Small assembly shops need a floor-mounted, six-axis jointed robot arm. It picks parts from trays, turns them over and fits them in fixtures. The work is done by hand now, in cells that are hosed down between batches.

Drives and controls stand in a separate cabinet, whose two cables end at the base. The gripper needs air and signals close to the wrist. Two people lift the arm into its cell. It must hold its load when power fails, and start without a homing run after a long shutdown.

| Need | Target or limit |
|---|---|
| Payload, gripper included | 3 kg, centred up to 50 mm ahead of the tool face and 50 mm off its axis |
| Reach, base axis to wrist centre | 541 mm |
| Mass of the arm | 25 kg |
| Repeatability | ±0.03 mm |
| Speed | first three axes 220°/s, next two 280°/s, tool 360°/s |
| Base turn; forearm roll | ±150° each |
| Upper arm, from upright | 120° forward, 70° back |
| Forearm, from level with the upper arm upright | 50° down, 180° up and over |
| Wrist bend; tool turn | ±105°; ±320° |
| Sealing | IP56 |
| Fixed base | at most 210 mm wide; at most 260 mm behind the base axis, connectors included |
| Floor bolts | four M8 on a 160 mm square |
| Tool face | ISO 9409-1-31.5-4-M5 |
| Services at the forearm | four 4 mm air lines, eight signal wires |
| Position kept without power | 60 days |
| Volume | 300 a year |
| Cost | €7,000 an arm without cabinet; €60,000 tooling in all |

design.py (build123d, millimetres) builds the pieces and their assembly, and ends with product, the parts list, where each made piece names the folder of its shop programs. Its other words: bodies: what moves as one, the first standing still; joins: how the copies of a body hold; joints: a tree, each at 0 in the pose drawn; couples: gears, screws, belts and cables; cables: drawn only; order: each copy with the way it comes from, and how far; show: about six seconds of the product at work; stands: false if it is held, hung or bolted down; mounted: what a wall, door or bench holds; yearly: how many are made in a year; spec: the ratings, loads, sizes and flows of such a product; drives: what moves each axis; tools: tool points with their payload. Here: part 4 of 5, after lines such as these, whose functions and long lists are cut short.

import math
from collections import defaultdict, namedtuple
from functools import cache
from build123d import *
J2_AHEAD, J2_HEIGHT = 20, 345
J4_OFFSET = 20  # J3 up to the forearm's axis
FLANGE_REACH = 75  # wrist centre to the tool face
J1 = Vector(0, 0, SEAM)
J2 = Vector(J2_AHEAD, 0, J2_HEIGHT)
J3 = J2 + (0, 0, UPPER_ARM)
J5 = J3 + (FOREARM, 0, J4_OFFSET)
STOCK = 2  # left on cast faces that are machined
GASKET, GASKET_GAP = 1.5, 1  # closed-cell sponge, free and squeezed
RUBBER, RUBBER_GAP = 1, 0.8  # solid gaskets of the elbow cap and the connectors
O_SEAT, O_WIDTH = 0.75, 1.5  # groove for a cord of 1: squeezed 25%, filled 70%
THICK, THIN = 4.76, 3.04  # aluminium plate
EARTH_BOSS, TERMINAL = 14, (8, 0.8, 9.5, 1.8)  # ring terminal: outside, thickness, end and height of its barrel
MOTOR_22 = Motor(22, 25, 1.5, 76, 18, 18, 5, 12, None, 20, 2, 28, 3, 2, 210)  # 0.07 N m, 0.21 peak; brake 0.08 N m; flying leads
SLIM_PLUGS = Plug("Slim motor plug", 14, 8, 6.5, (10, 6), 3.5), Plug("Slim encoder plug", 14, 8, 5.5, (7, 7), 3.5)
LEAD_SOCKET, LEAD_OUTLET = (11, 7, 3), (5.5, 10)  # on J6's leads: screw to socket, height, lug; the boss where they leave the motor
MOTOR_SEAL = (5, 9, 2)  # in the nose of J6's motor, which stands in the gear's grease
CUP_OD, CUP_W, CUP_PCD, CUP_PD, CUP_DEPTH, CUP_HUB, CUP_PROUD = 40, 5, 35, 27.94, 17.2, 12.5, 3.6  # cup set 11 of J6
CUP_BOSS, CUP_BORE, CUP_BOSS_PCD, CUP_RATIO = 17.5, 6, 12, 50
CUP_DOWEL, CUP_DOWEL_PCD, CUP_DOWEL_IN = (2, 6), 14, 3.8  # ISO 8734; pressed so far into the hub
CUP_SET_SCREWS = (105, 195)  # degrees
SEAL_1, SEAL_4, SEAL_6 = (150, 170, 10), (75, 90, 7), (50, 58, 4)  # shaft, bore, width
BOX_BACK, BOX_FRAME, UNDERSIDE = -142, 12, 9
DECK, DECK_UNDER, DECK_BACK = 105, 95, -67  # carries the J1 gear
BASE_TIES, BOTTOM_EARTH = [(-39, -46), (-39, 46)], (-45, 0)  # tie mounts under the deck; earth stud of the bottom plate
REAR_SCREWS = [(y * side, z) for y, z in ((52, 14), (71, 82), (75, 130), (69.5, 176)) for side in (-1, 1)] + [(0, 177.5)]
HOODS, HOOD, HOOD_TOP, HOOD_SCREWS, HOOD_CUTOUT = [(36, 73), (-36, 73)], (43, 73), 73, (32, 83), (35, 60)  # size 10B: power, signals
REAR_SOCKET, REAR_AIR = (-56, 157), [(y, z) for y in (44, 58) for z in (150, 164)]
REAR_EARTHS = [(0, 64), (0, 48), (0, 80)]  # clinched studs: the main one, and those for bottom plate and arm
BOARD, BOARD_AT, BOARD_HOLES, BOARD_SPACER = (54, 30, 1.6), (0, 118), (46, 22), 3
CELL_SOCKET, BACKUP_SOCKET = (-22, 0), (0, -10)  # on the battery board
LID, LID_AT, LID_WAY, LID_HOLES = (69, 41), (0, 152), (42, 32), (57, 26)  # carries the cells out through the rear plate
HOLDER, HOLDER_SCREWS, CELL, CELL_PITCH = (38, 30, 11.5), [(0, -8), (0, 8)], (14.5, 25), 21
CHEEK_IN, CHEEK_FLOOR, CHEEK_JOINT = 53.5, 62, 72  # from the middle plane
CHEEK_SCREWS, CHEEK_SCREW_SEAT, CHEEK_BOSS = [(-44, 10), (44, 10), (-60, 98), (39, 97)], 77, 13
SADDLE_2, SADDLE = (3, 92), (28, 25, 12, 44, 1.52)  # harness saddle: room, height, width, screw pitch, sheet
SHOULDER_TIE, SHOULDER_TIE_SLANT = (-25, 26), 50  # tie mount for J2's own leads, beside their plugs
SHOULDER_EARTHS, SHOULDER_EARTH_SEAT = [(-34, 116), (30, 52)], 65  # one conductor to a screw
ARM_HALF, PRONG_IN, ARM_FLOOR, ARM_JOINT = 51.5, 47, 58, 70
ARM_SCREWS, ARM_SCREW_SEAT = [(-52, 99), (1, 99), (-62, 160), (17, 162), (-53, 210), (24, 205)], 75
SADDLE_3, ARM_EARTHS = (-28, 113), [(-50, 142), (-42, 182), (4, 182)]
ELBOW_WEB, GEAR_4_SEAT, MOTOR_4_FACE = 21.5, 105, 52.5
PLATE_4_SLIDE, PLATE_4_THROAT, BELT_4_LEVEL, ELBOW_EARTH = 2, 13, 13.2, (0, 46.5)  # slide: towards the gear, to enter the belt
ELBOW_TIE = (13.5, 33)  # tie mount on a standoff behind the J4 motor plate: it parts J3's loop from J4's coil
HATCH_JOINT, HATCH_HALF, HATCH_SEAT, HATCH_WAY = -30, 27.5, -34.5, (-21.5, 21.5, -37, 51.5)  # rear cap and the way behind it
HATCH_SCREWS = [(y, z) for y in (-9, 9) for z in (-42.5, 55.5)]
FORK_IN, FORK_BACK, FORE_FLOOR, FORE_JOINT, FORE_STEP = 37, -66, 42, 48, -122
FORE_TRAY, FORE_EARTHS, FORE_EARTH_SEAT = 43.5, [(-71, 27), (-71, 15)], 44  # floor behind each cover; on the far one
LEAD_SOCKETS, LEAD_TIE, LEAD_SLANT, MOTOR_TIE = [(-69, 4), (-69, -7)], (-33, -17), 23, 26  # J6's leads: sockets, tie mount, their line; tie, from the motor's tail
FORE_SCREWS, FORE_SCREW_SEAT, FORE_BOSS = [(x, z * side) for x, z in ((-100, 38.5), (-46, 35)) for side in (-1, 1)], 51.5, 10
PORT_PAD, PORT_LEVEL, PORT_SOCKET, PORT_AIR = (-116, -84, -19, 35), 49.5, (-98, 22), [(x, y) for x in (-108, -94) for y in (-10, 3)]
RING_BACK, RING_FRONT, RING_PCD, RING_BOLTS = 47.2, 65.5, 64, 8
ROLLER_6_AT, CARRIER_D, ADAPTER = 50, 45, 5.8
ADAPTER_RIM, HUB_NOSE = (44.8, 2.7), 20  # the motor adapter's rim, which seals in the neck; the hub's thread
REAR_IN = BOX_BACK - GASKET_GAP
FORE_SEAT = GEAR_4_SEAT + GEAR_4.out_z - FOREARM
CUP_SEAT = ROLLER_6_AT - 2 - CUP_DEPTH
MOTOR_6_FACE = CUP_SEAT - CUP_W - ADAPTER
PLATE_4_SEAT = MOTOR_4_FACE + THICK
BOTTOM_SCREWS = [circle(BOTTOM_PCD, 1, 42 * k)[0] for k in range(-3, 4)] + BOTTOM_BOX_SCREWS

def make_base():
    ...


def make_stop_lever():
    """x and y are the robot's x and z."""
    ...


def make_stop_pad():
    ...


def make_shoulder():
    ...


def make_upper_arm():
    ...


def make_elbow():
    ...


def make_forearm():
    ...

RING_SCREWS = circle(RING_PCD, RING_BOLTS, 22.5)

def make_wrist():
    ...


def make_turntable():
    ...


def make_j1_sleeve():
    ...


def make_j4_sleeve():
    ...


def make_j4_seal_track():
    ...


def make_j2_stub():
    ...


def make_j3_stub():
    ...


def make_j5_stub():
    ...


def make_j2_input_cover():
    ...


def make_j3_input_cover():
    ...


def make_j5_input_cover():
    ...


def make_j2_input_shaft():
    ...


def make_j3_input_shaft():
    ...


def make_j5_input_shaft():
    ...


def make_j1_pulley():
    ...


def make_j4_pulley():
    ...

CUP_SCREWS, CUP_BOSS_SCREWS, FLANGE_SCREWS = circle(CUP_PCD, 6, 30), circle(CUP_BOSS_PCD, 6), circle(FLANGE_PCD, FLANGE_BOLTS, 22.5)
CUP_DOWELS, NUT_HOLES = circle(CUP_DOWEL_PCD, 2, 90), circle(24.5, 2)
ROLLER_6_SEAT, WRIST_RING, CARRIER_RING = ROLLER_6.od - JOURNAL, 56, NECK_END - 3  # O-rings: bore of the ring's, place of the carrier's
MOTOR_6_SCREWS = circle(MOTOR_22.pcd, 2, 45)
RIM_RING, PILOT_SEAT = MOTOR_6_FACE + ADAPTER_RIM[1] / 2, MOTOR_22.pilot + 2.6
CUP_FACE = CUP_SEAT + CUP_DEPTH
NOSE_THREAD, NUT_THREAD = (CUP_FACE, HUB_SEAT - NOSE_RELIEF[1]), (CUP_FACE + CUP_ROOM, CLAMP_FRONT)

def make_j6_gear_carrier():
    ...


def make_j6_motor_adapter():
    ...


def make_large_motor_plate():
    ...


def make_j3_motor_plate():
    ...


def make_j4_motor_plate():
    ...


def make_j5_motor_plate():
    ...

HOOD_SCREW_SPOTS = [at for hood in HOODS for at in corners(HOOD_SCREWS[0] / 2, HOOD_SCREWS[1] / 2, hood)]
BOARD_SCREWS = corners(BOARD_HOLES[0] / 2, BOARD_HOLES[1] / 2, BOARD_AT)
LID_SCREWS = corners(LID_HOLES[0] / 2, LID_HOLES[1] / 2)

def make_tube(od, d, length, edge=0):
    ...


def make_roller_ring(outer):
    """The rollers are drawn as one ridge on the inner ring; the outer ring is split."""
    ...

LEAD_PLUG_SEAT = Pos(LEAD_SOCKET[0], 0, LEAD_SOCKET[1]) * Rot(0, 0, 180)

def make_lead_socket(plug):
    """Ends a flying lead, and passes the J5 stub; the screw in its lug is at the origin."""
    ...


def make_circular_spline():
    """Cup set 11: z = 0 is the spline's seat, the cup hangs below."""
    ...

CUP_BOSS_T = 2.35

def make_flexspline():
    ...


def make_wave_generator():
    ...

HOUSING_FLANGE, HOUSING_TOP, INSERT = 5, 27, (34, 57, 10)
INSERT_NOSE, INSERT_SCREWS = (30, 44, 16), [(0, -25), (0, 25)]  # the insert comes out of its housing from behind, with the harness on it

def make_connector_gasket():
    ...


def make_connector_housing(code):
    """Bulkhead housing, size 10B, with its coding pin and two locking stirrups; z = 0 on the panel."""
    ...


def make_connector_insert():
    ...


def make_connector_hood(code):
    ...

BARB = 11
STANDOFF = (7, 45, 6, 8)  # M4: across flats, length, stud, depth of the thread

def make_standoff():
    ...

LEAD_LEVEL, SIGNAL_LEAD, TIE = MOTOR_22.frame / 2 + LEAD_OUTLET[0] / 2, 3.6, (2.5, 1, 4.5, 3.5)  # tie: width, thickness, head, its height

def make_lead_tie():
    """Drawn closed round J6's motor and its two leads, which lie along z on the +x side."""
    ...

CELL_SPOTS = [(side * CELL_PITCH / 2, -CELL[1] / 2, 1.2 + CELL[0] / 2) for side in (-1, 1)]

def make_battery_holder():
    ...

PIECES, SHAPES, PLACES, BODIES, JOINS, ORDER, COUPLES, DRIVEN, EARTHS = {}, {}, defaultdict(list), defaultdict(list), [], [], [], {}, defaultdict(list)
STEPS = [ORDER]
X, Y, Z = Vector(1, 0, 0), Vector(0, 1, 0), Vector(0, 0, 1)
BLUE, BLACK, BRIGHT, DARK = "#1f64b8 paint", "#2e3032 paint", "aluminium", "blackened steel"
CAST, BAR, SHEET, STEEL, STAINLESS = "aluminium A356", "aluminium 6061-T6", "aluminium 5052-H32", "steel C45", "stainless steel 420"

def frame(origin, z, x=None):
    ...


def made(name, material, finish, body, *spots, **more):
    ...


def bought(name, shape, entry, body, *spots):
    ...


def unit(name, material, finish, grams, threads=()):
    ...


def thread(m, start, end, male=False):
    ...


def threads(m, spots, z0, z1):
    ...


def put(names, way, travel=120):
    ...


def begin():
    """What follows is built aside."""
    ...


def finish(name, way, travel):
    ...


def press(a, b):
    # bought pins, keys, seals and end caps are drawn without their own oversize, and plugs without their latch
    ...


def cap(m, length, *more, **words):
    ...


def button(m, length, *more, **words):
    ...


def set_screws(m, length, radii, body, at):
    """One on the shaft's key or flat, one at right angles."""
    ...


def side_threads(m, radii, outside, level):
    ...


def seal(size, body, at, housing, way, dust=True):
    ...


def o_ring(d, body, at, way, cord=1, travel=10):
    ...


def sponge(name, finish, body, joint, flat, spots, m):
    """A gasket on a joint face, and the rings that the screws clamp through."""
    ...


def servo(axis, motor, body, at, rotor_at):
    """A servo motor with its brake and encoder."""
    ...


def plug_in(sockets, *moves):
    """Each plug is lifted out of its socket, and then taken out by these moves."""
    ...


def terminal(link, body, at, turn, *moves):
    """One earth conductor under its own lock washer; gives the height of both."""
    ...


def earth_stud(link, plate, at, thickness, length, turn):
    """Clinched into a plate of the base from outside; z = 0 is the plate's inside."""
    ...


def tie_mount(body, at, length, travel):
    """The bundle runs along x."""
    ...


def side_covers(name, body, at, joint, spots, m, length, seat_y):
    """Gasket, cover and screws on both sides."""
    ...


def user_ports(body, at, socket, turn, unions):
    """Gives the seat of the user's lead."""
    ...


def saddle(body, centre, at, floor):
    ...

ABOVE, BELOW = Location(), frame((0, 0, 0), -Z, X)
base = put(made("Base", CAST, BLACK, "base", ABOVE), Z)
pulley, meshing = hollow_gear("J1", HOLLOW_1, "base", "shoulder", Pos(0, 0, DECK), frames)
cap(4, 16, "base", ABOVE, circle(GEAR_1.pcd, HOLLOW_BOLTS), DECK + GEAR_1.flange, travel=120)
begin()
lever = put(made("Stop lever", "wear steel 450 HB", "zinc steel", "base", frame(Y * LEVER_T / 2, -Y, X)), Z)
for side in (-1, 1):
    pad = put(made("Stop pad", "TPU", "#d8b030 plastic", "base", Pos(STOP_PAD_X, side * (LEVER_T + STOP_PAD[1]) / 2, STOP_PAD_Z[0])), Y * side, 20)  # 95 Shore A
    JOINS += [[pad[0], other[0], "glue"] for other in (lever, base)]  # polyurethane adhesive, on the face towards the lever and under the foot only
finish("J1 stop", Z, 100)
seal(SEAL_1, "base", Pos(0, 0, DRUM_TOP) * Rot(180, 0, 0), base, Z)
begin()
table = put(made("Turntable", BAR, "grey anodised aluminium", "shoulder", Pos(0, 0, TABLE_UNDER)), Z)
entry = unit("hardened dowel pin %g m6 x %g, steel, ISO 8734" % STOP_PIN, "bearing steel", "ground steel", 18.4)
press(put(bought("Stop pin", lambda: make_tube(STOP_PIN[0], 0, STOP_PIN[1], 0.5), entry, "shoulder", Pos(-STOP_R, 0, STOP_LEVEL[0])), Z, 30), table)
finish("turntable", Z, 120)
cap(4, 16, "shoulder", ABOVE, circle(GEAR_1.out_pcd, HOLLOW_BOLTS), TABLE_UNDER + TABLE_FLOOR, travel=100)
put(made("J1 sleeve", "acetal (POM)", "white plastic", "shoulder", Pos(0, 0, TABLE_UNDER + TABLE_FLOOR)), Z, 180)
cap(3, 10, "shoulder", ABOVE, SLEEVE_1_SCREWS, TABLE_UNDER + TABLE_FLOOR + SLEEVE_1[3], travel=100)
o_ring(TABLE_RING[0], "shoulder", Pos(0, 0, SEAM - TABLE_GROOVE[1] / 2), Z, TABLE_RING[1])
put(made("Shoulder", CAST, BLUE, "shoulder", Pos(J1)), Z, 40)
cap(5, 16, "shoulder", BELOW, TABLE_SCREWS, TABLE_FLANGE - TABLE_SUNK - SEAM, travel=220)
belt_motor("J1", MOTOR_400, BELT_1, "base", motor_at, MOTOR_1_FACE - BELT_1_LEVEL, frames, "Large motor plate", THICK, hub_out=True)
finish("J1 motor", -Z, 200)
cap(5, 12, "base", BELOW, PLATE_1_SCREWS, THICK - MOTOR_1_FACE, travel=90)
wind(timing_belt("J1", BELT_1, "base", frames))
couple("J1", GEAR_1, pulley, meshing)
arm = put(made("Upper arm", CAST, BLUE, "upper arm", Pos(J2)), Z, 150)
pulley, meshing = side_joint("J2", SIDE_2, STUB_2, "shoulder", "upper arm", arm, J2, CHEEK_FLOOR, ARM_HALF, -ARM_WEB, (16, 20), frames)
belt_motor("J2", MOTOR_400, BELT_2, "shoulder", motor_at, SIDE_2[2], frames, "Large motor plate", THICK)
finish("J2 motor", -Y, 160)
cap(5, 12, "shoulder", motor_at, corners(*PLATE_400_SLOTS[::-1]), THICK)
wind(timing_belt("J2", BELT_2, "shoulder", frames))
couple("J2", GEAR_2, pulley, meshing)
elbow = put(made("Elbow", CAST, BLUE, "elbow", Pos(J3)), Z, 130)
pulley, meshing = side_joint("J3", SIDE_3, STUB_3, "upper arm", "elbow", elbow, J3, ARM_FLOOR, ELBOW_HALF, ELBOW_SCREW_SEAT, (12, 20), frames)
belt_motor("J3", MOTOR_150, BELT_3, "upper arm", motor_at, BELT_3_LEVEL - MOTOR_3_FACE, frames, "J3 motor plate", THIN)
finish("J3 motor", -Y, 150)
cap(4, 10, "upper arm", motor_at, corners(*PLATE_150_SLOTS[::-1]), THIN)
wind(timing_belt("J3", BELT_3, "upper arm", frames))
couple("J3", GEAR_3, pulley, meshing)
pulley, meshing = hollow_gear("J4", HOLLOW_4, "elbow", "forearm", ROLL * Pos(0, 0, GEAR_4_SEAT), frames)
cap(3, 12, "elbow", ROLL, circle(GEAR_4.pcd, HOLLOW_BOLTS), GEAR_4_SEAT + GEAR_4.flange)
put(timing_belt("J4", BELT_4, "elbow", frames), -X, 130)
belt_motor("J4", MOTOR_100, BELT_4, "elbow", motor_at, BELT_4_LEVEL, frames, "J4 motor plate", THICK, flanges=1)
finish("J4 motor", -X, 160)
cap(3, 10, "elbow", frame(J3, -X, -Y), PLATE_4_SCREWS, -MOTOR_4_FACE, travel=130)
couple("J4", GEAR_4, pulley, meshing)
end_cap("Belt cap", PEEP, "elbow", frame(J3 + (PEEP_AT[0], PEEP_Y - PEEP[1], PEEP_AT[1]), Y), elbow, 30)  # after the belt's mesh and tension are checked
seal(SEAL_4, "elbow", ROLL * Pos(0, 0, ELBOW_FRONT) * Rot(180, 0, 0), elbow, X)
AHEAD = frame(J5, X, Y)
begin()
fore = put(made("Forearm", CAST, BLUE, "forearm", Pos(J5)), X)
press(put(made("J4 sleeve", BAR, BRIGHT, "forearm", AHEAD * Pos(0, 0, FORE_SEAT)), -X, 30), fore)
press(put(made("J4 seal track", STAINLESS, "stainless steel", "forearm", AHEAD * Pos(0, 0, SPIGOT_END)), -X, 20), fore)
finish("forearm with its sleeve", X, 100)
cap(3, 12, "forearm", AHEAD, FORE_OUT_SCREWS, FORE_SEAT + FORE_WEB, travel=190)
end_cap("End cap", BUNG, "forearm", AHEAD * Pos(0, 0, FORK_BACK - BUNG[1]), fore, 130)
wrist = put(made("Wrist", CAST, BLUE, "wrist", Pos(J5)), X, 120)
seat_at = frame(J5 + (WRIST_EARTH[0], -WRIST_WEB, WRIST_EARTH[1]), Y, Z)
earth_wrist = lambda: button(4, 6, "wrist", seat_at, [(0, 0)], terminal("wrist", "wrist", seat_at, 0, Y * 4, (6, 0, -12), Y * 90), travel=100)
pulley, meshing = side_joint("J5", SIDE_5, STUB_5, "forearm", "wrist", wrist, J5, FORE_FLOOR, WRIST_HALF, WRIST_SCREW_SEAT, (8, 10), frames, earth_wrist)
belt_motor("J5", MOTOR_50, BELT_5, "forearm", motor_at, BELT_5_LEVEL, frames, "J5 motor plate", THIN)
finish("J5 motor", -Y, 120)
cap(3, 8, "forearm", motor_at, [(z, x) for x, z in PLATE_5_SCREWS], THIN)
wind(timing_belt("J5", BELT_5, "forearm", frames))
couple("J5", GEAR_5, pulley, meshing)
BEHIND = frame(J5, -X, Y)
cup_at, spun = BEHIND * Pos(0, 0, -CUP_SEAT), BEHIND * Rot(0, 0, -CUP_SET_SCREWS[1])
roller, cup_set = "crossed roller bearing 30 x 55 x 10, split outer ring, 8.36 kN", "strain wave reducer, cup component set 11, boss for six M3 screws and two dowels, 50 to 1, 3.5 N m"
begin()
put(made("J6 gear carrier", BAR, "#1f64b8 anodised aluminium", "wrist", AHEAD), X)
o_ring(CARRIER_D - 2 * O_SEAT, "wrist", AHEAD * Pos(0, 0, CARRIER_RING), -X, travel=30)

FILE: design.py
o_ring(WRIST_RING, "wrist", AHEAD * Pos(0, 0, RING_BACK - O_SEAT / 2), X, travel=20)
put(bought("J6 gear circular spline", make_circular_spline, unit(cup_set, "cast iron", "grey steel", 25), "wrist", cup_at), -X, 30)
begin()
servo("J6", MOTOR_22, "wrist", AHEAD * Pos(0, 0, MOTOR_6_FACE), AHEAD * Pos(0, 0, MOTOR_6_FACE) * Rot(0, 0, CUP_SET_SCREWS[1]))
seal(MOTOR_SEAL, "wrist", AHEAD * Pos(0, 0, MOTOR_6_FACE + MOTOR_22.pilot_h - MOTOR_SEAL[2]), DRIVEN["J6"]["by"], X, dust=False)
o_ring(MOTOR_22.pilot, "wrist", AHEAD * Pos(0, 0, MOTOR_6_FACE + O_SEAT / 2), X, travel=20)
put(made("J6 motor adapter", BAR, BRIGHT, "wrist", AHEAD), X, 30)
o_ring(CARRIER_D - 2 * O_SEAT, "wrist", AHEAD * Pos(0, 0, RIM_RING), X, travel=20)
cap(3, 8, "wrist", AHEAD, MOTOR_6_SCREWS, MOTOR_6_FACE + 2)
level = CUP_W + CUP_PROUD / 2
entry = unit(cup_set, "bearing steel", "bright steel", 15, side_threads(2, [MOTOR_22.shaft / 2] * 2, CUP_HUB / 2, level))
generator = put(bought("J6 gear wave generator", make_wave_generator, entry, "J6 rotor", spun * Pos(0, 0, -CUP_SEAT)), X, 30)
set_screws(2, 3, (MOTOR_22.shaft / 2 - 0.5, MOTOR_22.shaft / 2), "J6 rotor", spun * Pos(0, 0, level - CUP_SEAT))
finish("J6 motor", -X, 40)
cap(2.5, 16, "wrist", BEHIND, CUP_SCREWS, -MOTOR_6_FACE, travel=100)
tie = bought("Lead tie", make_lead_tie, unit("nylon ratchet strap, 160 long, 2.5 wide, closed round a 25 square, 80 N", "PA66", "white plastic", 0.4), "wrist", AHEAD * Pos(0, 0, MOTOR_6_FACE - MOTOR_22.length + MOTOR_TIE))
STEPS[-1].append({"put": tie, "in_place": "tied"})
JOINS.append([*tie, *DRIVEN["J6"]["brake"], "tie"])
finish("J6 drive", X, 130)
begin()
ring = put(made("Wrist ring", BAR, "bright aluminium", "wrist", AHEAD), X)
seal(SEAL_6, "wrist", AHEAD * Pos(0, 0, RING_FRONT) * Rot(180, 0, 0), ring, X)
outer = bought("J6 bearing outer ring", lambda: make_roller_ring(True), unit(roller, "bearing steel", "ground steel", 70.7), "wrist", AHEAD * Pos(0, 0, ROLLER_6_AT))
inner = bought("J6 bearing inner ring", lambda: make_roller_ring(False), unit(roller, "bearing steel", "ground steel", 49.3), "flange", AHEAD * Pos(0, 0, ROLLER_6_AT))
put(outer + inner, -X, 30)
press(outer, ring)
nose, nut = ([thread(HUB_NOSE, (0, 0, z0), (0, 0, z1), male)] for (z0, z1), male in ((NOSE_THREAD, True), (NUT_THREAD, False)))
hub = put(made("J6 hub", STAINLESS, "stainless steel", "flange", AHEAD, threads=nose), X, 40)
press(hub, inner)
put(made("J6 clamp disc", STEEL, DARK, "flange", AHEAD, threads=nut), -X, 20)  # tightened to 20 N m
entry = unit("hardened dowel pin %g m6 x %g, steel, ISO 8734" % CUP_DOWEL, "hardened steel, 60 HRC", "ground steel", 0.15)
for pin in put(bought("Dowel pin", lambda: make_tube(CUP_DOWEL[0], 0, CUP_DOWEL[1], 0.2), entry, "flange", *[BEHIND * Pos(*at, -CUP_FACE - CUP_DOWEL_IN) for at in CUP_DOWELS]), -X, 10):
    press([pin], hub)
flexspline = put(bought("J6 gear flexspline", make_flexspline, unit(cup_set, "alloy steel", "bright steel", 10), "flange", cup_at), -X, 40)
cap(3, 8, "flange", BEHIND, CUP_BOSS_SCREWS, CUP_BOSS_T - CUP_FACE)
finish("J6 output", X, 50)
cap(3, 30, "wrist", AHEAD, RING_SCREWS, RING_FRONT, finish="stainless steel")
put(made("Tool flange", STEEL, DARK, "flange", AHEAD), X, 20)
cap(3, 10, "flange", AHEAD, FLANGE_SCREWS, FLANGE_REACH - 3.2, finish="stainless steel")
COUPLES.append({"follows": "J6 rotor", "drive": "J6", "ratio": -CUP_RATIO, "between": generator + flexspline, "unit": True})

# ---- the harness is threaded, plugged in and earthed; then ports, covers and plates close the arm
# the ties that hold the harness to saddles, tie mounts and the forearm's eye, and its chafe sleeving, aren't drawn
for axis, way in (("J1", -X), ("J2", Y), ("J3", Y), ("J4", -X), ("J5", Y)):
    plug_in(DRIVEN[axis]["sockets"], way * 80)
FORE_USER = user_ports("forearm", Pos(J5 + Z * PORT_LEVEL), PORT_SOCKET, -90, PORT_AIR)
plug_in([FORE_USER], Z * -9, Y * 60)
far_side = lambda origin, at, y: frame(origin + (at[0], y, at[1]), Y, X)
DRIVEN["J6"]["sockets"] = []

for name, plug, at in zip(("power", "encoder"), SLIM_PLUGS, LEAD_SOCKETS):
    seat_at = far_side(J5, at, FORE_TRAY) * Rot(0, 0, LEAD_SLANT)
    entry = unit(f"keyed {name} socket with a lug, 6 ways, for a flying lead", "PA66", "black plastic", 1.5)
    DRIVEN["J6"]["sockets"].append((plug, "forearm", seat_at * LEAD_PLUG_SEAT, put(bought(f"J6 {name} socket", lambda plug=plug: make_lead_socket(plug), entry, "forearm", seat_at), Y, 30)))
    cap(3, 8, "forearm", seat_at, [(0, 0)], LEAD_SOCKET[2])
plug_in(DRIVEN["J6"]["sockets"], Y * 30)
for link, origin, spots, y, turns in (("shoulder", J1, SHOULDER_EARTHS, SHOULDER_EARTH_SEAT, (20, -130)), ("upper arm", J2, ARM_EARTHS, ARM_FLOOR, (50, -60, -110)),
                                      ("forearm", J5, FORE_EARTHS, FORE_EARTH_SEAT, (180, 15))):
    for at, turn in zip(spots, turns):
        cap(4, 8, link, far_side(origin, at, y), [(0, 0)], terminal(link, link, far_side(origin, at, y), turn))
seat_at = frame(J3 + (PLATE_4_SEAT, *ELBOW_EARTH), -X, -Z)
cap(4, 8, "elbow", seat_at, [(0, 0)], terminal("elbow", "elbow", seat_at, 0, X * -130), travel=130)
for at in BASE_TIES:
    tie_mount("base", frame((*at, DECK_UNDER), -Z, X), 8, 110)
tie_mount("shoulder", far_side(J1, SHOULDER_TIE, CHEEK_FLOOR + STOCK) * Rot(0, 0, SHOULDER_TIE_SLANT), 8, 40)
seat_at, (flats, length, stud, depth) = frame(J3 + (MOTOR_4_FACE, *ELBOW_TIE), -X, Z), STANDOFF
ends = [thread(4, (0, 0, 0), (0, 0, -stud), True), thread(4, (0, 0, length), (0, 0, length - depth))]
entry = unit(f"hexagon standoff M4 x {length}, male and female, {flats} across flats, steel", "steel", "zinc steel", 15, ends)
put(bought("Standoff", make_standoff, entry, "elbow", seat_at), -X, 130)  # set with locker, as the screws are
tie_mount("elbow", seat_at * Pos(0, 0, length), 6, 130)
tie_mount("forearm", far_side(J5, LEAD_TIE, FORE_TRAY) * Rot(0, 0, LEAD_SLANT), 8, 40)
saddle("shoulder", J1, SADDLE_2, CHEEK_FLOOR)
saddle("upper arm", J2, SADDLE_3, ARM_FLOOR)
side_covers("Forearm", "forearm", Pos(J5), FORE_JOINT, FORE_SCREWS, 3, 8, FORE_SCREW_SEAT)
put(made("Elbow gasket", "rubber NBR", "#17467f rubber", "elbow", frame(J3 + X * (HATCH_JOINT - RUBBER_GAP / 2 - RUBBER / 2), X, Y)), -X, 60)
put(made("Elbow cap", CAST, BLUE, "elbow", Pos(J3)), -X, 60)
button(3, 8, "elbow", frame(J3, -X, -Y), HATCH_SCREWS, -HATCH_SEAT, finish=BLUE)
side_covers("Arm", "upper arm", Pos(J2), ARM_JOINT, ARM_SCREWS, 3, 10, ARM_SCREW_SEAT)
side_covers("Shoulder", "shoulder", Pos(J1), CHEEK_JOINT, CHEEK_SCREWS, 4, 12, CHEEK_SCREW_SEAT)
REAR_OUT = REAR_IN - THICK
INSIDE, OUTSIDE = frame(X * REAR_IN, X, Y), frame(X * REAR_OUT, -X, -Y)
from_behind = lambda spots: [(-y, z) for y, z in spots]
sponge("Rear", "black rubber", "base", frame(X * BOX_BACK, -X, -Y), INSIDE * Pos(0, 0, (GASKET_GAP - GASKET) / 2), from_behind(REAR_SCREWS), 4)
begin()
rear = put(made("Rear plate", SHEET, BLACK, "base", INSIDE * Pos(0, 0, -THICK)), -X)
for at, turn in zip(REAR_EARTHS, (0, -90, 45)):
    earth_stud("rear plate", rear, INSIDE * Pos(*at), THICK, 12, turn)
housings = [OUTSIDE * Pos(*at, RUBBER_GAP) for at in from_behind(HOODS)]
put(bought("Connector gasket", make_connector_gasket, unit("flange gasket for a size 10B bulkhead housing", "rubber NBR", "black rubber", 2), "base",
           *[at * Pos(0, 0, -(RUBBER + RUBBER_GAP) / 2) for at in housings]), -X, 30)
for name, contacts, code, at in zip(("Connector", "Signal connector"), ("pins", "sockets"), (1, -1), housings):  # neither hood goes on the other's housing
    heavy = f"heavy rectangular connector 10B, 42 poles and earth, 10 A, bulkhead housing for {contacts}, coded, with hood, IP66"
    put(bought(f"{name} housing", lambda code=code: make_connector_housing(code), unit(heavy, "die-cast aluminium", "#77797b paint", 140, threads(3, INSERT_SCREWS, 0, 8)), "base", at)
        + bought(f"{name} hood", lambda code=code: make_connector_hood(code), unit(heavy, "die-cast aluminium", "#77797b paint", 210), "base", at), -X, 30)
    entry = unit(f"rear-fit crimp insert 10B, 42 poles and earth, 10 A, with {contacts}", "PC", "#9a9c98 plastic", 50)
    put(bought(f"{name} insert", make_connector_insert, entry, "base", at), X, 40)
    cap(3, 16, "base", at * Rot(180, 0, 0), INSERT_SCREWS, INSERT[2])
cap(4, 10, "base", OUTSIDE, from_behind(HOOD_SCREW_SPOTS), RUBBER_GAP + HOUSING_FLANGE, travel=100)
REAR_USER = user_ports("base", OUTSIDE, from_behind([REAR_SOCKET])[0], 180, from_behind(REAR_AIR))
plug_in([REAR_USER], X * 20)
put(bought("Board spacer", lambda: make_tube(6, 3.2, BOARD_SPACER), unit("spacer sleeve 6 x 3.2 x 3, nylon", "PA6", "white plastic", 0.1), "base", *[INSIDE * Pos(*at) for at in BOARD_SCREWS]), X, 20)
put(made("Battery board", "FR4", "green", "base", INSIDE * Pos(*BOARD_AT, BOARD_SPACER)), X, 20)
cap(3, 8, "base", INSIDE, BOARD_SCREWS, BOARD_SPACER + BOARD[2])
finish("rear plate", -X, 60)
button(4, 10, "base", OUTSIDE, from_behind(REAR_SCREWS), travel=110, finish=BLACK)
LID_IN, LID_SEAT = INSIDE * Pos(*LID_AT, -THICK - GASKET_GAP), OUTSIDE * Pos(*from_behind([LID_AT])[0])
sponge("Battery", "black rubber", "base", LID_SEAT, LID_SEAT * Pos(0, 0, (GASKET_GAP - GASKET) / 2), LID_SCREWS, 4)
begin()
put(made("Battery lid", SHEET, BLACK, "base", LID_IN * Pos(0, 0, -THICK)), -X)
holder = put(bought("Battery holder", make_battery_holder, unit("battery holder for two 1/2 AA cells, with leads", "PP", "black plastic", 8), "base", LID_IN), X, 20)
cap(3, 6, "base", LID_IN, HOLDER_SCREWS, 2)
cells = [LID_IN * frame(at, Y) for at in CELL_SPOTS]  # they are changed one at a time, while the other keeps the encoders' counts
for cell in put(bought("Backup cell", lambda: make_tube(CELL[0], 0, CELL[1], 0.4), unit("lithium thionyl chloride primary cell ER14250, 3.6 V, 1.2 Ah", "steel", "#6a3fa0 plastic", 10), "base", *cells), X, 30):
    JOINS.append([cell, holder[0], "snap"])
finish("battery lid", -X, 30)
button(4, 10, "base", LID_SEAT, LID_SCREWS, GASKET_GAP + THICK, finish=BLACK)
sponge("Bottom", "black rubber", "base", BELOW * Pos(0, 0, -UNDERSIDE), Pos(0, 0, UNDERSIDE - (GASKET_GAP + GASKET) / 2), BOTTOM_SCREWS, 4)
begin()
bottom = put(made("Bottom plate", SHEET, BLACK, "base", Pos(0, 0, UNDERSIDE - GASKET_GAP - THIN)), -Z)
earth_stud("bottom plate", bottom, Pos(*BOTTOM_EARTH, UNDERSIDE - GASKET_GAP), THIN, 10, 180)
finish("bottom plate", -Z, 30)
button(4, 8, "base", BELOW, BOTTOM_SCREWS, THIN + GASKET_GAP - UNDERSIDE, finish=BLACK)

# ================================================================ the harness
# FEP cores of 0.05 mm strands: six of 1.35 or 1.05 for power, three pairs of 0.62 or eight of 0.8 for signals. Beyond the base a lead has no jacket:
# its cores lie loose and greased in a served screen and a soft braid, so each bends and twists by itself. The leads fill 36% of the J1 sleeve and 44% of the J4 sleeve.
# Every link has a tie, so each joint has a free length of its own, and every plug lies beyond a tie on its own link.
# Only the ties hold it. Between two ties it lies slack, in a coil round the joint's axis, and twists and bends over that whole length; it is tied off at mid range.
# Free between ties: J1 560 and J2 560 with a turn each, J3 420 with a service loop (its earth wires 360), J4 430 with two and a half turns, J5 310 with its clock spring.
# The harness goes in and comes out whole: the inserts unscrew from the rear plate and pass the J1 belt; the plugs pass the sleeves one by one, the air tubes last.
HEAVY_LEAD, POWER_LEAD, AIR_TUBE, WIRE, BEND = 5.4, 4.4, 3, 2.4, 3  # diameters; bend radius in diameters
POWER, SIGNAL, AIR, EARTH = "#d96a1e rubber", "#2f8f46 rubber", "#7fb6e6 plastic", "#b9c42a rubber"
# places in the bundle, as x and y in the J1 sleeve: air lies between power and signals
LANES = {"J2": [(0, 8.3), (0, -7.1)], "J3": [(6.7, 3.8), (7.4, -3.4)], "J4": [(-6.7, 3.8), (-7.4, -3.4)], "J5": [(-2.2, 3.8), (-3.7, -3.4)], "J6": [(2.2, 3.8), (3.7, -3.4)]}
AIR_LANES, USER_LANE, SIDE_LANE, LOW_LANE, ELBOW_LANE = [(-4.6, 0), (1.5, 0), (-1.5, 0), (4.6, 0)], (0, -3.4), (-7.4, 0.2), (0, -6.5), (3.4, -6.4)
ROBOT_GRADE = {POWER: "screened servo lead", SIGNAL: "screened encoder lead", AIR: "polyurethane air tube", EARTH: "earth wire", "grey rubber": "screened signal lead"}  # whatever crosses a joint
TORSION = 600  # its rating, degrees a metre
CABLES = []


def on(body, *points, origin=(0, 0, 0), lay=None):
    """Corners of a way. Those of a coil have a lay: the degrees by which the bundle is laid up along them."""
    return [(body, Vector(origin) + p, lay and lay / len(points)) for p in points]


def beside(spine, offset):
    """The way of a strand that keeps its place in the bundle."""
    way = on(spine[0][0], spine[0][1] + offset)
    for (_, a, _), (body, b, lay), (_, c, _) in zip(spine, spine[1:], [*spine[2:], (0, None, 0)]):
        heading = (b - a).normalized()
        mitre = heading + (c - b).normalized() if c else heading
        start = a + (way[-1][1] - a).rotate(Axis((0, 0, 0), heading), lay or 0)
        way.append((body, start + heading * ((b - start).dot(mitre) / heading.dot(mitre)), lay))
    return way


def cable(d, colour, way):
    """Straight runs joined by bends; in a coil they are as wide as the runs allow."""
    legs = [b - a for (_, a, _), (_, b, _) in zip(way, way[1:])]
    headings = [leg.normalized() for leg in legs]
    angles = [0, *(math.radians(u.get_angle(v)) for u, v in zip(headings, headings[1:])), 0]
    widest = [leg.length / max(math.tan(a / 2) + math.tan(b / 2), 1e-6) for leg, a, b in zip(legs, angles, angles[1:])]
    through = [(*way[0][:2], headings[0])]
    for (body, p, lay), u, v, angle, *room in zip(way[1:], headings, headings[1:], angles[1:], widest, widest[1:]):
        radius = BEND * d if lay is None else min(room)
        reach = radius * math.tan(angle / 2)
        bend = [(p - u * reach, u), (p + (v - u).normalized() * radius * (1 / math.cos(angle / 2) - 1), (u + v).normalized()), (p + v * reach, v)] if reach > 0.3 else [(p, v)]
        through += [(body, *stop) for stop in (bend if angle > 1 else bend[::2]) if lay is None or (stop[0] - through[-1][1]).length > 1]
    through.append((*way[-1][:2], headings[-1]))
    grade = {"bought": f"{ROBOT_GRADE[colour]} for robots, torsion-rated to {TORSION} degrees a metre either way"} if way[0][0] != way[-1][0] else {}
    CABLES.append({"d": d, "finish": colour, **grade, "through": [[body, [round(v, 2) for v in p], [round(v, 4) for v in u]] for body, p, u in through]})


def into(body, at, end, height, run):
    """The last straight, against the x of that frame; a negative run comes from the other side."""
    return on(body, *((at * Pos(math.copysign(end, run) + x, 0, height)).position for x in (run, 0)))


def to_socket(plug, body, at, _, run):
    return into(body, at, plug.length / 2, plug.height / 2, run)


def to_plug(axis, k, run):
    return to_socket(*DRIVEN[axis]["sockets"][k], run)


def to_earth(link, k, run):
    return into(*EARTHS[link][k], *TERMINAL[2:], run)


PINS = REAR_OUT - RUBBER_GAP + INSERT[2]  # backs of the two connectors
UNDER_J1, BESIDE_J1, UNDER_J2, CHEEK_RUN, ARM_RUN, ARM_WAY = 12, (60, 78), 196.8, 78, 74, 445
Coil = namedtuple("Coil", "at radii levels start eighths lay")  # first and last radius and level, first angle, eighths of a turn, degrees of lay
COIL_1 = Coil(Location(), (31, 34), (180, 197), 75, 7, 61)  # in the turntable's cup, under the J2 motor
COIL_2 = Coil(frame((0, 0, 0), Y, X), (41, 41), (-8, 22), 200, 8, 72)  # in the upper arm's drum, between gear and stub
COIL_4 = Coil(Pos(0, 11, 36.5) * Rot(0, 0, -12) * frame((0, 0, 0), X, Y), (17.5, 23), (12, 39), 192, 15, -122)  # over the J4 motor, round the standoff
LOOP_3, LOOP_3_LAY = [(-37, 4), (-4, 42), (37, 16), (32, -15), (11, -49), (-14, -46), (-21, -24), (0, 0)], 116  # round J3 under the far arm cover, as x and z; it has room down the arm
COIL = (15, 25, 14, 4)  # round J5: first and last radius, eighths of a turn, and its middle behind the axis
SERVICE_LOOP = (-77, -118, 51, 138)  # beside the J1 motor, so that the rear plate comes 70 off with everything on it: x of both legs, y, top


def from_connector(side, lane):
    """From the middle of J1's sleeve back, under a tie mount and over the loop, to the power (+1) or signal (-1) connector; turned round."""
    (out, low), (front, back, y, top) = BESIDE_J1, SERVICE_LOOP
    loop = [(x, side * y, z) for x, z in ((front, low), (front, top), (back, top), (back, low), (PINS, low))]
    return beside(on("base", (0, 0, 45), (0, 0, UNDER_J1), (0, side * out, UNDER_J1), (0, side * out, low), *loop), (*lane, 0))[:0:-1]


def wound(body, origin, coil, lead_in, lead_out):
    """A coil with a corner to each eighth of a turn, and the corners that lead in and out."""
    (first, last), (low, high), steps = coil.radii, coil.levels, coil.eighths
    turns = [Rot(0, 0, coil.start + 45 * k) * Pos((first + (last - first) * k / steps) / math.cos(math.pi / 8), 0, low + (high - low) * k / steps) for k in range(steps + 1)]
    return on(body, *lead_in, *((coil.at * turn).position for turn in turns), *lead_out, origin=origin, lay=coil.lay)


# up the J1 sleeve, round its coil and up the far cheek; through the J2 stub, round its coil and out to the far prong;
# round J3's loop and through its stub; past the elbow's tie, and round J4's coil into its sleeve
IN_SHOULDER = (on("base", (0, 0, 45)) + wound("shoulder", (0, 0, 0), COIL_1, [(0, 0, 144), (18, 11, 159)], [(17, 34, UNDER_J2), (0, 51, UNDER_J2)])
               + on("shoulder", (0, CHEEK_RUN, UNDER_J2), (SADDLE_2[0], CHEEK_RUN, 300), J2 + Y * CHEEK_RUN, J2))
IN_ARM = (on("upper arm", J2 + Y * CHEEK_RUN) + wound("upper arm", J2, COIL_2, [(0, 16, 0), (-28, -1, -23)], [(-34, 14, 81), (SADDLE_3[0], 32, ARM_WAY - J2_HEIGHT)])
          + on("upper arm", *((J2_AHEAD + SADDLE_3[0], ARM_RUN, z) for z in (ARM_WAY, 480))) + on("upper arm", *((x, ARM_RUN + 1, z) for x, z in LOOP_3), origin=J3, lay=LOOP_3_LAY))
IN_ELBOW = (on("elbow", (-5, 15, 8), origin=J3, lay=0) + wound("elbow", J3, COIL_4, [(-10, 19, 65), (5, -24, 54)], [(33.5, -15.5, 26), (45.5, 0, J4_OFFSET)])
            + on("elbow", (PLATE_4_SEAT, 0, J4_OFFSET), origin=J3))
TO_J2, TO_CHEEK, TO_SADDLE_3, TO_LOOP_3, TO_TIE, TO_COIL_4 = 11, 14, 30, 31, 40, 41  # corners of that way at which strands leave or join


def strand(lane, start, end=None):
    x, y = lane
    return [*beside(IN_SHOULDER, (x, y, 0))[:-1], *beside(IN_ARM + IN_ELBOW, (x, 0, y))[1:]][start:end]


def run(side, lane, end):
    return from_connector(side, lane) + strand(lane, 0, end)


def to_forearm(way, x, *points):
    """Straight on out of the J4 sleeve, to x from the wrist centre, and on under the forearm's eye through the points."""
    return way + on("forearm", *((J5.X + at, way[-1][1].Y, way[-1][1].Z) for at in (FORE_SEAT, x))) + on("forearm", *points, origin=J5)


def from_port(start, x, bow, side, lane):
    """From a union or plug on the rear plate to x, round a bow over the deck, and down into the bundle."""
    way = run(side, lane, None)[4:]
    return start + on("base", (x, start[-1][1].Y, start[-1][1].Z), bow, (way[0][1].X, way[0][1].Y, bow[2])) + way


def from_motor(z, *points):
    """From the outlet of J6's motor along its side, under the tie."""
    return on("wrist", *((x, LEAD_LEVEL, z) for x in (MOTOR_6_FACE - MOTOR_22.length + MOTOR_22.encoder - 1, -12)), *points, origin=J5)


def to_lead_socket(k, run):
    plug, body, at, _ = DRIVEN["J6"]["sockets"][k]
    return into(body, at, plug.length / 2, -LEAD_SOCKET[1] / 2, -run)


def coil(y):
    """A clock spring behind the far forearm cover; it leaves along the line of J6's lead sockets."""
    first, last, steps, back = COIL
    turns = [(first + (last - first) * k / steps, math.radians(45 * (steps - k) - 67.5 - LEAD_SLANT)) for k in range(steps + 1)]
    return on("forearm", *((r * math.cos(a) - back, y, r * math.sin(a)) for r, a in turns), origin=J5)


# power and encoder leads, J1 to J6
cable(HEAVY_LEAD, POWER, on("base", (PINS, 34, 69), (-72, 34, 69), (-72, 34, 105)) + to_plug("J1", 0, 43))
cable(SIGNAL_LEAD, SIGNAL, on("base", (PINS, -34, 68), (-74, -34, 68), (-74, -34, 98), (-118, -34, 98), (-118, -34, 122), (-63, -34, 122), (-63, 34.5, 122)) + to_plug("J1", 1, 26))
cable(HEAVY_LEAD, POWER, run(1, LANES["J2"][0], TO_J2) + on("shoulder", (11, 21, 185), (-6, 24, 195), lay=0) + on("shoulder", (-17, 83, 204)) + to_plug("J2", 0, -11))
cable(SIGNAL_LEAD, SIGNAL, run(-1, LANES["J2"][1], TO_J2) + on("shoulder", (-11, 1, 194), (-12, 34, 195), lay=0) + on("shoulder", (-17, 72, 197)) + to_plug("J2", 1, -27))
cable(POWER_LEAD, POWER, run(1, LANES["J3"][0], TO_SADDLE_3) + on("upper arm", (1, 81, 484)) + to_plug("J3", 0, -6))
cable(SIGNAL_LEAD, SIGNAL, run(-1, LANES["J3"][1], TO_SADDLE_3) + on("upper arm", (2, 74, 487)) + to_plug("J3", 1, -15))
cable(POWER_LEAD, POWER, run(1, LANES["J4"][0], TO_COIL_4) + on("elbow", (-9, -18, 59), (5, -18, 26), origin=J3) + to_plug("J4", 0, 17))
cable(SIGNAL_LEAD, SIGNAL, run(-1, LANES["J4"][1], TO_COIL_4) + on("elbow", (-19, -25, 56), origin=J3) + to_plug("J4", 1, 14))
cable(POWER_LEAD, POWER, to_forearm(run(1, LANES["J5"][0], None), -122, (-113, 0, 11), (-98, 7, 15)) + to_plug("J5", 0, 9))
cable(SIGNAL_LEAD, SIGNAL, to_forearm(run(-1, LANES["J5"][1], None), -128, (-118, -11, 21)) + to_plug("J5", 1, 4))
cable(POWER_LEAD, POWER, to_forearm(run(1, LANES["J6"][0], None), -106, (-115, 12, 27), (-101, 36, 31)) + to_plug("J6", 0, 15))
cable(SIGNAL_LEAD, SIGNAL, to_forearm(run(-1, LANES["J6"][1], None), -111, (-118, 10, 21), (-111, 48, 5)) + to_plug("J6", 1, 21))
# J6's own leads, with 0.14 mm2 cores: tied to the motor, through the J5 stub, round the coil and over a tie mount to their sockets
cable(SIGNAL_LEAD, POWER, from_motor(SIGNAL_LEAD / 2, (-1, 26, -1), (4, 42, -6)) + on("forearm", (-9, 50, -10), origin=J5) + coil(50) + on("forearm", (-39, 54, -17), origin=J5) + to_lead_socket(0, 6))
cable(SIGNAL_LEAD, SIGNAL, from_motor(-SIGNAL_LEAD / 2, (3, 23, -4), (8, 44, -3)) + on("forearm", (-10, 55, -14), origin=J5) + coil(53.7) + on("forearm", (-40, 56, -20), origin=J5) + to_lead_socket(1, 6))
# the user's air and signals
AIR_BOWS = [(-58, (-58, 57, 133)), (-64, (-49, 50, 132)), (-59, (-62, 78, 131)), (-61, (-51, 67, 109))]
AIR_ENDS = [(-130, (-123, -1, 13), 31), (-131, (-106, -2, 7), 33), (-129, (-118, -11, 9), 33), (-124, (-115, -10, 8), 18)]
for rear, front, lane, bow, (x, corner, level) in zip(REAR_AIR, PORT_AIR, AIR_LANES, AIR_BOWS, AIR_ENDS):
    cable(AIR_TUBE, AIR, to_forearm(from_port(on("base", (REAR_OUT + BARB, *rear)), *bow, 1, lane), x, corner, (*front, level), (*front, PORT_LEVEL - BARB)))
cable(SIGNAL_LEAD, "grey rubber", to_forearm(from_port(to_socket(*REAR_USER, 12)[::-1], -68, (-67, -78, 101), -1, USER_LANE), -126, (-105, -6, 24)) + to_socket(*FORE_USER, 9))
# protective earth: from the connector to the main stud, and from each plate or link to the next, every wire on screws of its own
cable(WIRE, EARTH, to_earth("rear plate", 0, HOODS[0][0] - INSERT[0] / 2 - TERMINAL[2]))
cable(WIRE, EARTH, to_earth("rear plate", 1, 9)[::-1] + on("base", (-115, -40, 21), (-100, 40, 17)) + to_earth("bottom plate", 0, 20))
cable(WIRE, EARTH, to_earth("rear plate", 2, 2)[::-1] + on("base", (-136, 21, 97), (-139, 54, 119)) + run(1, SIDE_LANE, TO_CHEEK)[2:] + on("shoulder", (-7, 77, 288)) + to_earth("shoulder", 0, 7))
cable(WIRE, EARTH, to_earth("shoulder", 1, 1)[::-1] + on("shoulder", (4, 71, 272)) + strand(LOW_LANE, TO_CHEEK, TO_SADDLE_3) + on("upper arm", (-9, 67, 463)) + to_earth("upper arm", 0, 2))
cable(WIRE, EARTH, to_earth("upper arm", 2, 3)[::-1] + on("upper arm", (-15, 61, -52), (-36, 68, -23), origin=J3) + strand(ELBOW_LANE, TO_LOOP_3, TO_TIE)
      + on("elbow", (-7, 0, 37), (13, -3, 39), (33, 6, 39), (45, 1, 30), origin=J3) + to_earth("elbow", 0, 8))
cable(WIRE, EARTH, to_forearm(to_earth("upper arm", 1, 2)[::-1] + on("upper arm", (-35, 62, -64), origin=J3) + strand(LOW_LANE, TO_LOOP_3), -112, (-121, 4, 26), (-113, 40, 28)) + to_earth("forearm", 0, 16))
cable(WIRE, EARTH, to_earth("wrist", 0, 5)[::-1] + on("wrist", (-4, -7, 29), (-1, 26, 5), (-2, 48, -4), origin=J5) + on("forearm", (-10, 55, -4), origin=J5) + coil(56.7) + on("forearm", (-31, 56, -17), (-52, 48, 6), origin=J5) + to_earth("forearm", 1, 2))
# the cells' lead has a loop that lets the lid come 60 off
ON_BOARD = REAR_IN + BOARD_SPACER + BOARD[2] + WIRE / 2
cells_in, backup_out = [(BOARD_AT[0] + y, BOARD_AT[1] + z) for y, z in (CELL_SOCKET, BACKUP_SOCKET)]
cable(WIRE, "red rubber", on("base", (-3, -HOLDER[0] / 2, LID_AT[1]), (-3, -35, LID_AT[1]), (48, -35, LID_AT[1]), (48, -35, 134), (0, -35, 134), (0, -35, cells_in[1]), (0, *cells_in), origin=X * ON_BOARD))
cable(WIRE, "red rubber", on("base", (0, *backup_out), (0, backup_out[0], 96), (-2.5, HOODS[1][0] + INSERT[0] / 2, 96), origin=X * ON_BOARD))


# ================================================================ the product
LINKS = ["base", "shoulder", "upper arm", "elbow", "forearm", "wrist", "flange"]
# Torques: motor times ratio at 70%, or the gear's own rating where that is less; the drivers limit the current to it.
# J4's sealed hollow unit takes up to 0.35 N m to turn and passes on 80% of the rest: (0.32 x 40 / 22 - 0.35) x 50 x 0.8 = 9.3 N m.
# The top speeds ask 4200 to 4850 rpm of the motors (J6: 3500), which they give for the length of a move.
AXES = [  # name, point, direction, range from the pose as drawn, rated and peak N m, degrees a second
    ("J1", J1, Z, (-170, 170), 67, 157, 250), ("J2", J2, Y, (-80, 140), 67, 157, 250), ("J3", J3, Y, (-200, 60), 33, 82, 250),
    ("J4", J5, X, (-170, 170), 8.5, 30, 320), ("J5", J5, Y, (-120, 120), 5.4, 16, 320), ("J6", J5, X, (-360, 360), 2.4, 7.3, 420)]


def hinge(name, on, moves, at, axis, **more):
    return {"name": name, "type": "hinge", "on": on, "moves": moves, "at": list(at), "axis": list(axis), **more}

if __name__ == "__main__":
    assembly = Compound(children=[
        PLACES["Base"][0] * make_base(),  # Base-1
        PLACES["J1 gear housing"][0] * SHAPES["J1 gear housing"](),  # J1 gear housing-1
        PLACES["J1 gear output"][0] * SHAPES["J1 gear output"](),  # J1 gear output-1
        PLACES["J1 gear input"][0] * SHAPES["J1 gear input"](),  # J1 gear input-1
        PLACES["J1 pulley"][0] * make_j1_pulley(),  # J1 pulley-1
        *[at * SHAPES["Cap screw M3x40"]() for at in PLACES["Cap screw M3x40"]],  # Cap screw M3x40
        *[at * SHAPES["Cap screw M4x16"]() for at in PLACES["Cap screw M4x16"]],  # Cap screw M4x16
        PLACES["Stop lever"][0] * make_stop_lever(),  # Stop lever-1
        *[at * make_stop_pad() for at in PLACES["Stop pad"]],  # Stop pad
        PLACES["Shaft seal 150x170"][0] * SHAPES["Shaft seal 150x170"](),  # Shaft seal 150x170-1
        PLACES["Turntable"][0] * make_turntable(),  # Turntable-1
        PLACES["Stop pin"][0] * SHAPES["Stop pin"](),  # Stop pin-1
        PLACES["J1 sleeve"][0] * make_j1_sleeve(),  # J1 sleeve-1
        *[at * SHAPES["Cap screw M3x10"]() for at in PLACES["Cap screw M3x10"]],  # Cap screw M3x10
        PLACES["O ring 135x1.5"][0] * SHAPES["O ring 135x1.5"](),  # O ring 135x1.5-1
        PLACES["Shoulder"][0] * make_shoulder(),  # Shoulder-1
        *[at * SHAPES["Cap screw M5x16"]() for at in PLACES["Cap screw M5x16"]],  # Cap screw M5x16
        *[at * SHAPES["Motor stator 400 W"]() for at in PLACES["Motor stator 400 W"]],  # Motor stator 400 W
        *[at * SHAPES["Motor rotor 400 W"]() for at in PLACES["Motor rotor 400 W"]],  # Motor rotor 400 W
        *[at * SHAPES["Motor brake 400 W"]() for at in PLACES["Motor brake 400 W"]],  # Motor brake 400 W
        *[at * SHAPES["Motor encoder 400 W"]() for at in PLACES["Motor encoder 400 W"]],  # Motor encoder 400 W
        *[at * SHAPES["Key 5x5x22"]() for at in PLACES["Key 5x5x22"]],  # Key 5x5x22
        *[at * make_large_motor_plate() for at in PLACES["Large motor plate"]],  # Large motor plate
        *[at * SHAPES["Button screw M5x12"]() for at in PLACES["Button screw M5x12"]],  # Button screw M5x12
        PLACES["J1 motor pulley"][0] * SHAPES["J1 motor pulley"](),  # J1 motor pulley-1
        *[at * SHAPES["Set screw M4x5"]() for at in PLACES["Set screw M4x5"]],  # Set screw M4x5
        *[at * SHAPES["Cap screw M5x12"]() for at in PLACES["Cap screw M5x12"]],  # Cap screw M5x12
        PLACES["J1 belt"][0] * SHAPES["J1 belt"](),  # J1 belt-1
        PLACES["Upper arm"][0] * make_upper_arm(),  # Upper arm-1
        PLACES["J2 gear circular spline"][0] * SHAPES["J2 gear circular spline"](),  # J2 gear circular spline-1
        PLACES["J2 gear flexspline"][0] * SHAPES["J2 gear flexspline"](),  # J2 gear flexspline-1
        PLACES["O ring 84.5x1"][0] * SHAPES["O ring 84.5x1"](),  # O ring 84.5x1-1
        PLACES["O ring 63.5x1"][0] * SHAPES["O ring 63.5x1"](),  # O ring 63.5x1-1
        *[at * SHAPES["Cap screw M6x16"]() for at in PLACES["Cap screw M6x16"]],  # Cap screw M6x16
        PLACES["Bearing 6810 outer ring"][0] * SHAPES["Bearing 6810 outer ring"](),  # Bearing 6810 outer ring-1
        PLACES["Bearing 6810 inner ring"][0] * SHAPES["Bearing 6810 inner ring"](),  # Bearing 6810 inner ring-1
        PLACES["Shaft seal 50x65"][0] * SHAPES["Shaft seal 50x65"](),  # Shaft seal 50x65-1
        PLACES["J2 stub"][0] * make_j2_stub(),  # J2 stub-1
        *[at * SHAPES["O ring 66.5x1"]() for at in PLACES["O ring 66.5x1"]],  # O ring 66.5x1
        *[at * SHAPES["Cap screw M4x12"]() for at in PLACES["Cap screw M4x12"]],  # Cap screw M4x12
        PLACES["J2 input shaft"][0] * make_j2_input_shaft(),  # J2 input shaft-1
        *[at * SHAPES["Key 3x3x10"]() for at in PLACES["Key 3x3x10"]],  # Key 3x3x10
        PLACES["J2 gear wave generator"][0] * SHAPES["J2 gear wave generator"](),  # J2 gear wave generator-1
        *[at * SHAPES["Bearing 6800 outer ring"]() for at in PLACES["Bearing 6800 outer ring"]],  # Bearing 6800 outer ring
        *[at * SHAPES["Bearing 6800 inner ring"]() for at in PLACES["Bearing 6800 inner ring"]],  # Bearing 6800 inner ring
        PLACES["J2 input cover"][0] * make_j2_input_cover(),  # J2 input cover-1
        *[at * SHAPES["Cap screw M5x20"]() for at in PLACES["Cap screw M5x20"]],  # Cap screw M5x20
        *[at * SHAPES["Shaft seal 10x17"]() for at in PLACES["Shaft seal 10x17"]],  # Shaft seal 10x17
        PLACES["J2 pulley"][0] * SHAPES["J2 pulley"](),  # J2 pulley-1
        *[at * SHAPES["Set screw M3x4"]() for at in PLACES["Set screw M3x4"]],  # Set screw M3x4
        PLACES["J2 motor pulley"][0] * SHAPES["J2 motor pulley"](),  # J2 motor pulley-1
        PLACES["J2 belt"][0] * SHAPES["J2 belt"](),  # J2 belt-1
        PLACES["Elbow"][0] * make_elbow(),  # Elbow-1
        PLACES["J3 gear circular spline"][0] * SHAPES["J3 gear circular spline"](),  # J3 gear circular spline-1
        PLACES["J3 gear flexspline"][0] * SHAPES["J3 gear flexspline"](),  # J3 gear flexspline-1
        PLACES["O ring 70.5x1"][0] * SHAPES["O ring 70.5x1"](),  # O ring 70.5x1-1
        PLACES["O ring 51.5x1"][0] * SHAPES["O ring 51.5x1"](),  # O ring 51.5x1-1
        PLACES["Bearing 6808 outer ring"][0] * SHAPES["Bearing 6808 outer ring"](),  # Bearing 6808 outer ring-1
        PLACES["Bearing 6808 inner ring"][0] * SHAPES["Bearing 6808 inner ring"](),  # Bearing 6808 inner ring-1
        PLACES["Shaft seal 40x52"][0] * SHAPES["Shaft seal 40x52"](),  # Shaft seal 40x52-1
        PLACES["J3 stub"][0] * make_j3_stub(),  # J3 stub-1
        *[at * SHAPES["O ring 52.5x1"]() for at in PLACES["O ring 52.5x1"]],  # O ring 52.5x1
        PLACES["J3 input shaft"][0] * make_j3_input_shaft(),  # J3 input shaft-1
        PLACES["J3 gear wave generator"][0] * SHAPES["J3 gear wave generator"](),  # J3 gear wave generator-1
        PLACES["J3 input cover"][0] * make_j3_input_cover(),  # J3 input cover-1
        *[at * SHAPES["Cap screw M4x20"]() for at in PLACES["Cap screw M4x20"]],  # Cap screw M4x20
        PLACES["J3 pulley"][0] * SHAPES["J3 pulley"](),  # J3 pulley-1
        PLACES["Motor stator 150 W"][0] * SHAPES["Motor stator 150 W"](),  # Motor stator 150 W-1
        PLACES["Motor rotor 150 W"][0] * SHAPES["Motor rotor 150 W"](),  # Motor rotor 150 W-1
        PLACES["Motor brake 150 W"][0] * SHAPES["Motor brake 150 W"](),  # Motor brake 150 W-1
        PLACES["Motor encoder 150 W"][0] * SHAPES["Motor encoder 150 W"](),  # Motor encoder 150 W-1
        PLACES["Key 3x3x18"][0] * SHAPES["Key 3x3x18"](),  # Key 3x3x18-1
        PLACES["J3 motor plate"][0] * make_j3_motor_plate(),  # J3 motor plate-1
        *[at * SHAPES["Cap screw M4x10"]() for at in PLACES["Cap screw M4x10"]],  # Cap screw M4x10
        PLACES["J3 motor pulley"][0] * SHAPES["J3 motor pulley"](),  # J3 motor pulley-1
        PLACES["J3 belt"][0] * SHAPES["J3 belt"](),  # J3 belt-1
        PLACES["J4 gear housing"][0] * SHAPES["J4 gear housing"](),  # J4 gear housing-1
        PLACES["J4 gear output"][0] * SHAPES["J4 gear output"](),  # J4 gear output-1
        PLACES["J4 gear input"][0] * SHAPES["J4 gear input"](),  # J4 gear input-1
        PLACES["J4 pulley"][0] * make_j4_pulley(),  # J4 pulley-1
        *[at * SHAPES["Cap screw M3x12"]() for at in PLACES["Cap screw M3x12"]],  # Cap screw M3x12
        PLACES["J4 belt"][0] * SHAPES["J4 belt"](),  # J4 belt-1
        PLACES["Motor stator 100 W"][0] * SHAPES["Motor stator 100 W"](),  # Motor stator 100 W-1
        PLACES["Motor rotor 100 W"][0] * SHAPES["Motor rotor 100 W"](),  # Motor rotor 100 W-1
        PLACES["Motor brake 100 W"][0] * SHAPES["Motor brake 100 W"](),  # Motor brake 100 W-1
        PLACES["Motor encoder 100 W"][0] * SHAPES["Motor encoder 100 W"](),  # Motor encoder 100 W-1
        *[at * SHAPES["Key 3x3x12"]() for at in PLACES["Key 3x3x12"]],  # Key 3x3x12
        PLACES["J4 motor plate"][0] * make_j4_motor_plate(),  # J4 motor plate-1
        PLACES["J4 motor pulley"][0] * SHAPES["J4 motor pulley"](),  # J4 motor pulley-1
        PLACES["Belt cap"][0] * SHAPES["Belt cap"](),  # Belt cap-1
        PLACES["Shaft seal 75x90"][0] * SHAPES["Shaft seal 75x90"](),  # Shaft seal 75x90-1
        PLACES["Forearm"][0] * make_forearm(),  # Forearm-1
        PLACES["J4 sleeve"][0] * make_j4_sleeve(),  # J4 sleeve-1
        PLACES["J4 seal track"][0] * make_j4_seal_track(),  # J4 seal track-1
        PLACES["End cap"][0] * SHAPES["End cap"](),  # End cap-1
        PLACES["Wrist"][0] * make_wrist(),  # Wrist-1
        PLACES["J5 gear circular spline"][0] * SHAPES["J5 gear circular spline"](),  # J5 gear circular spline-1
        PLACES["J5 gear flexspline"][0] * SHAPES["J5 gear flexspline"](),  # J5 gear flexspline-1
        PLACES["O ring 42.5x1"][0] * SHAPES["O ring 42.5x1"](),  # O ring 42.5x1-1
        PLACES["O ring 29.5x1"][0] * SHAPES["O ring 29.5x1"](),  # O ring 29.5x1-1
        *[at * SHAPES["Cap screw M3x8"]() for at in PLACES["Cap screw M3x8"]],  # Cap screw M3x8
        *[at * SHAPES["Earth terminal"]() for at in PLACES["Earth terminal"]],  # Earth terminal
        *[at * SHAPES["Lock washer"]() for at in PLACES["Lock washer"]],  # Lock washer
        *[at * SHAPES["Button screw M4x8"]() for at in PLACES["Button screw M4x8"]],  # Button screw M4x8
        PLACES["Bearing 6805 outer ring"][0] * SHAPES["Bearing 6805 outer ring"](),  # Bearing 6805 outer ring-1
        PLACES["Bearing 6805 inner ring"][0] * SHAPES["Bearing 6805 inner ring"](),  # Bearing 6805 inner ring-1
        PLACES["Shaft seal 25x37"][0] * SHAPES["Shaft seal 25x37"](),  # Shaft seal 25x37-1
        PLACES["J5 stub"][0] * make_j5_stub(),  # J5 stub-1
        *[at * SHAPES["O ring 37.5x1"]() for at in PLACES["O ring 37.5x1"]],  # O ring 37.5x1
        PLACES["J5 input shaft"][0] * make_j5_input_shaft(),  # J5 input shaft-1
        *[at * SHAPES["Key 2x2x6"]() for at in PLACES["Key 2x2x6"]],  # Key 2x2x6
        PLACES["J5 gear wave generator"][0] * SHAPES["J5 gear wave generator"](),  # J5 gear wave generator-1
        *[at * SHAPES["Bearing 618-6 outer ring"]() for at in PLACES["Bearing 618-6 outer ring"]],  # Bearing 618-6 outer ring
        *[at * SHAPES["Bearing 618-6 inner ring"]() for at in PLACES["Bearing 618-6 inner ring"]],  # Bearing 618-6 inner ring
        PLACES["J5 input cover"][0] * make_j5_input_cover(),  # J5 input cover-1
        *[at * SHAPES["Button screw M3x10"]() for at in PLACES["Button screw M3x10"]],  # Button screw M3x10
        PLACES["Shaft seal 6x10"][0] * SHAPES["Shaft seal 6x10"](),  # Shaft seal 6x10-1
        PLACES["J5 pulley"][0] * SHAPES["J5 pulley"](),  # J5 pulley-1
        PLACES["Motor stator 50 W"][0] * SHAPES["Motor stator 50 W"](),  # Motor stator 50 W-1
        PLACES["Motor rotor 50 W"][0] * SHAPES["Motor rotor 50 W"](),  # Motor rotor 50 W-1
        PLACES["Motor brake 50 W"][0] * SHAPES["Motor brake 50 W"](),  # Motor brake 50 W-1
        PLACES["Motor encoder 50 W"][0] * SHAPES["Motor encoder 50 W"](),  # Motor encoder 50 W-1
        PLACES["J5 motor plate"][0] * make_j5_motor_plate(),  # J5 motor plate-1
        PLACES["J5 motor pulley"][0] * SHAPES["J5 motor pulley"](),  # J5 motor pulley-1
        PLACES["J5 belt"][0] * SHAPES["J5 belt"](),  # J5 belt-1
        PLACES["J6 gear carrier"][0] * make_j6_gear_carrier(),  # J6 gear carrier-1
        *[at * SHAPES["O ring 43.5x1"]() for at in PLACES["O ring 43.5x1"]],  # O ring 43.5x1
        PLACES["O ring 56x1"][0] * SHAPES["O ring 56x1"](),  # O ring 56x1-1
        PLACES["J6 gear circular spline"][0] * SHAPES["J6 gear circular spline"](),  # J6 gear circular spline-1
        PLACES["Motor stator 22 W"][0] * SHAPES["Motor stator 22 W"](),  # Motor stator 22 W-1
        PLACES["Motor rotor 22 W"][0] * SHAPES["Motor rotor 22 W"](),  # Motor rotor 22 W-1
        PLACES["Motor brake 22 W"][0] * SHAPES["Motor brake 22 W"](),  # Motor brake 22 W-1
        PLACES["Motor encoder 22 W"][0] * SHAPES["Motor encoder 22 W"](),  # Motor encoder 22 W-1
        PLACES["Shaft seal 5x9"][0] * SHAPES["Shaft seal 5x9"](),  # Shaft seal 5x9-1
        PLACES["O ring 20x1"][0] * SHAPES["O ring 20x1"](),  # O ring 20x1-1
        PLACES["J6 motor adapter"][0] * make_j6_motor_adapter(),  # J6 motor adapter-1
        PLACES["J6 gear wave generator"][0] * SHAPES["J6 gear wave generator"](),  # J6 gear wave generator-1
        *[at * SHAPES["Set screw M2x3"]() for at in PLACES["Set screw M2x3"]],  # Set screw M2x3
        *[at * SHAPES["Cap screw M2.5x16"]() for at in PLACES["Cap screw M2.5x16"]],  # Cap screw M2.5x16
        PLACES["Lead tie"][0] * SHAPES["Lead tie"](),  # Lead tie-1
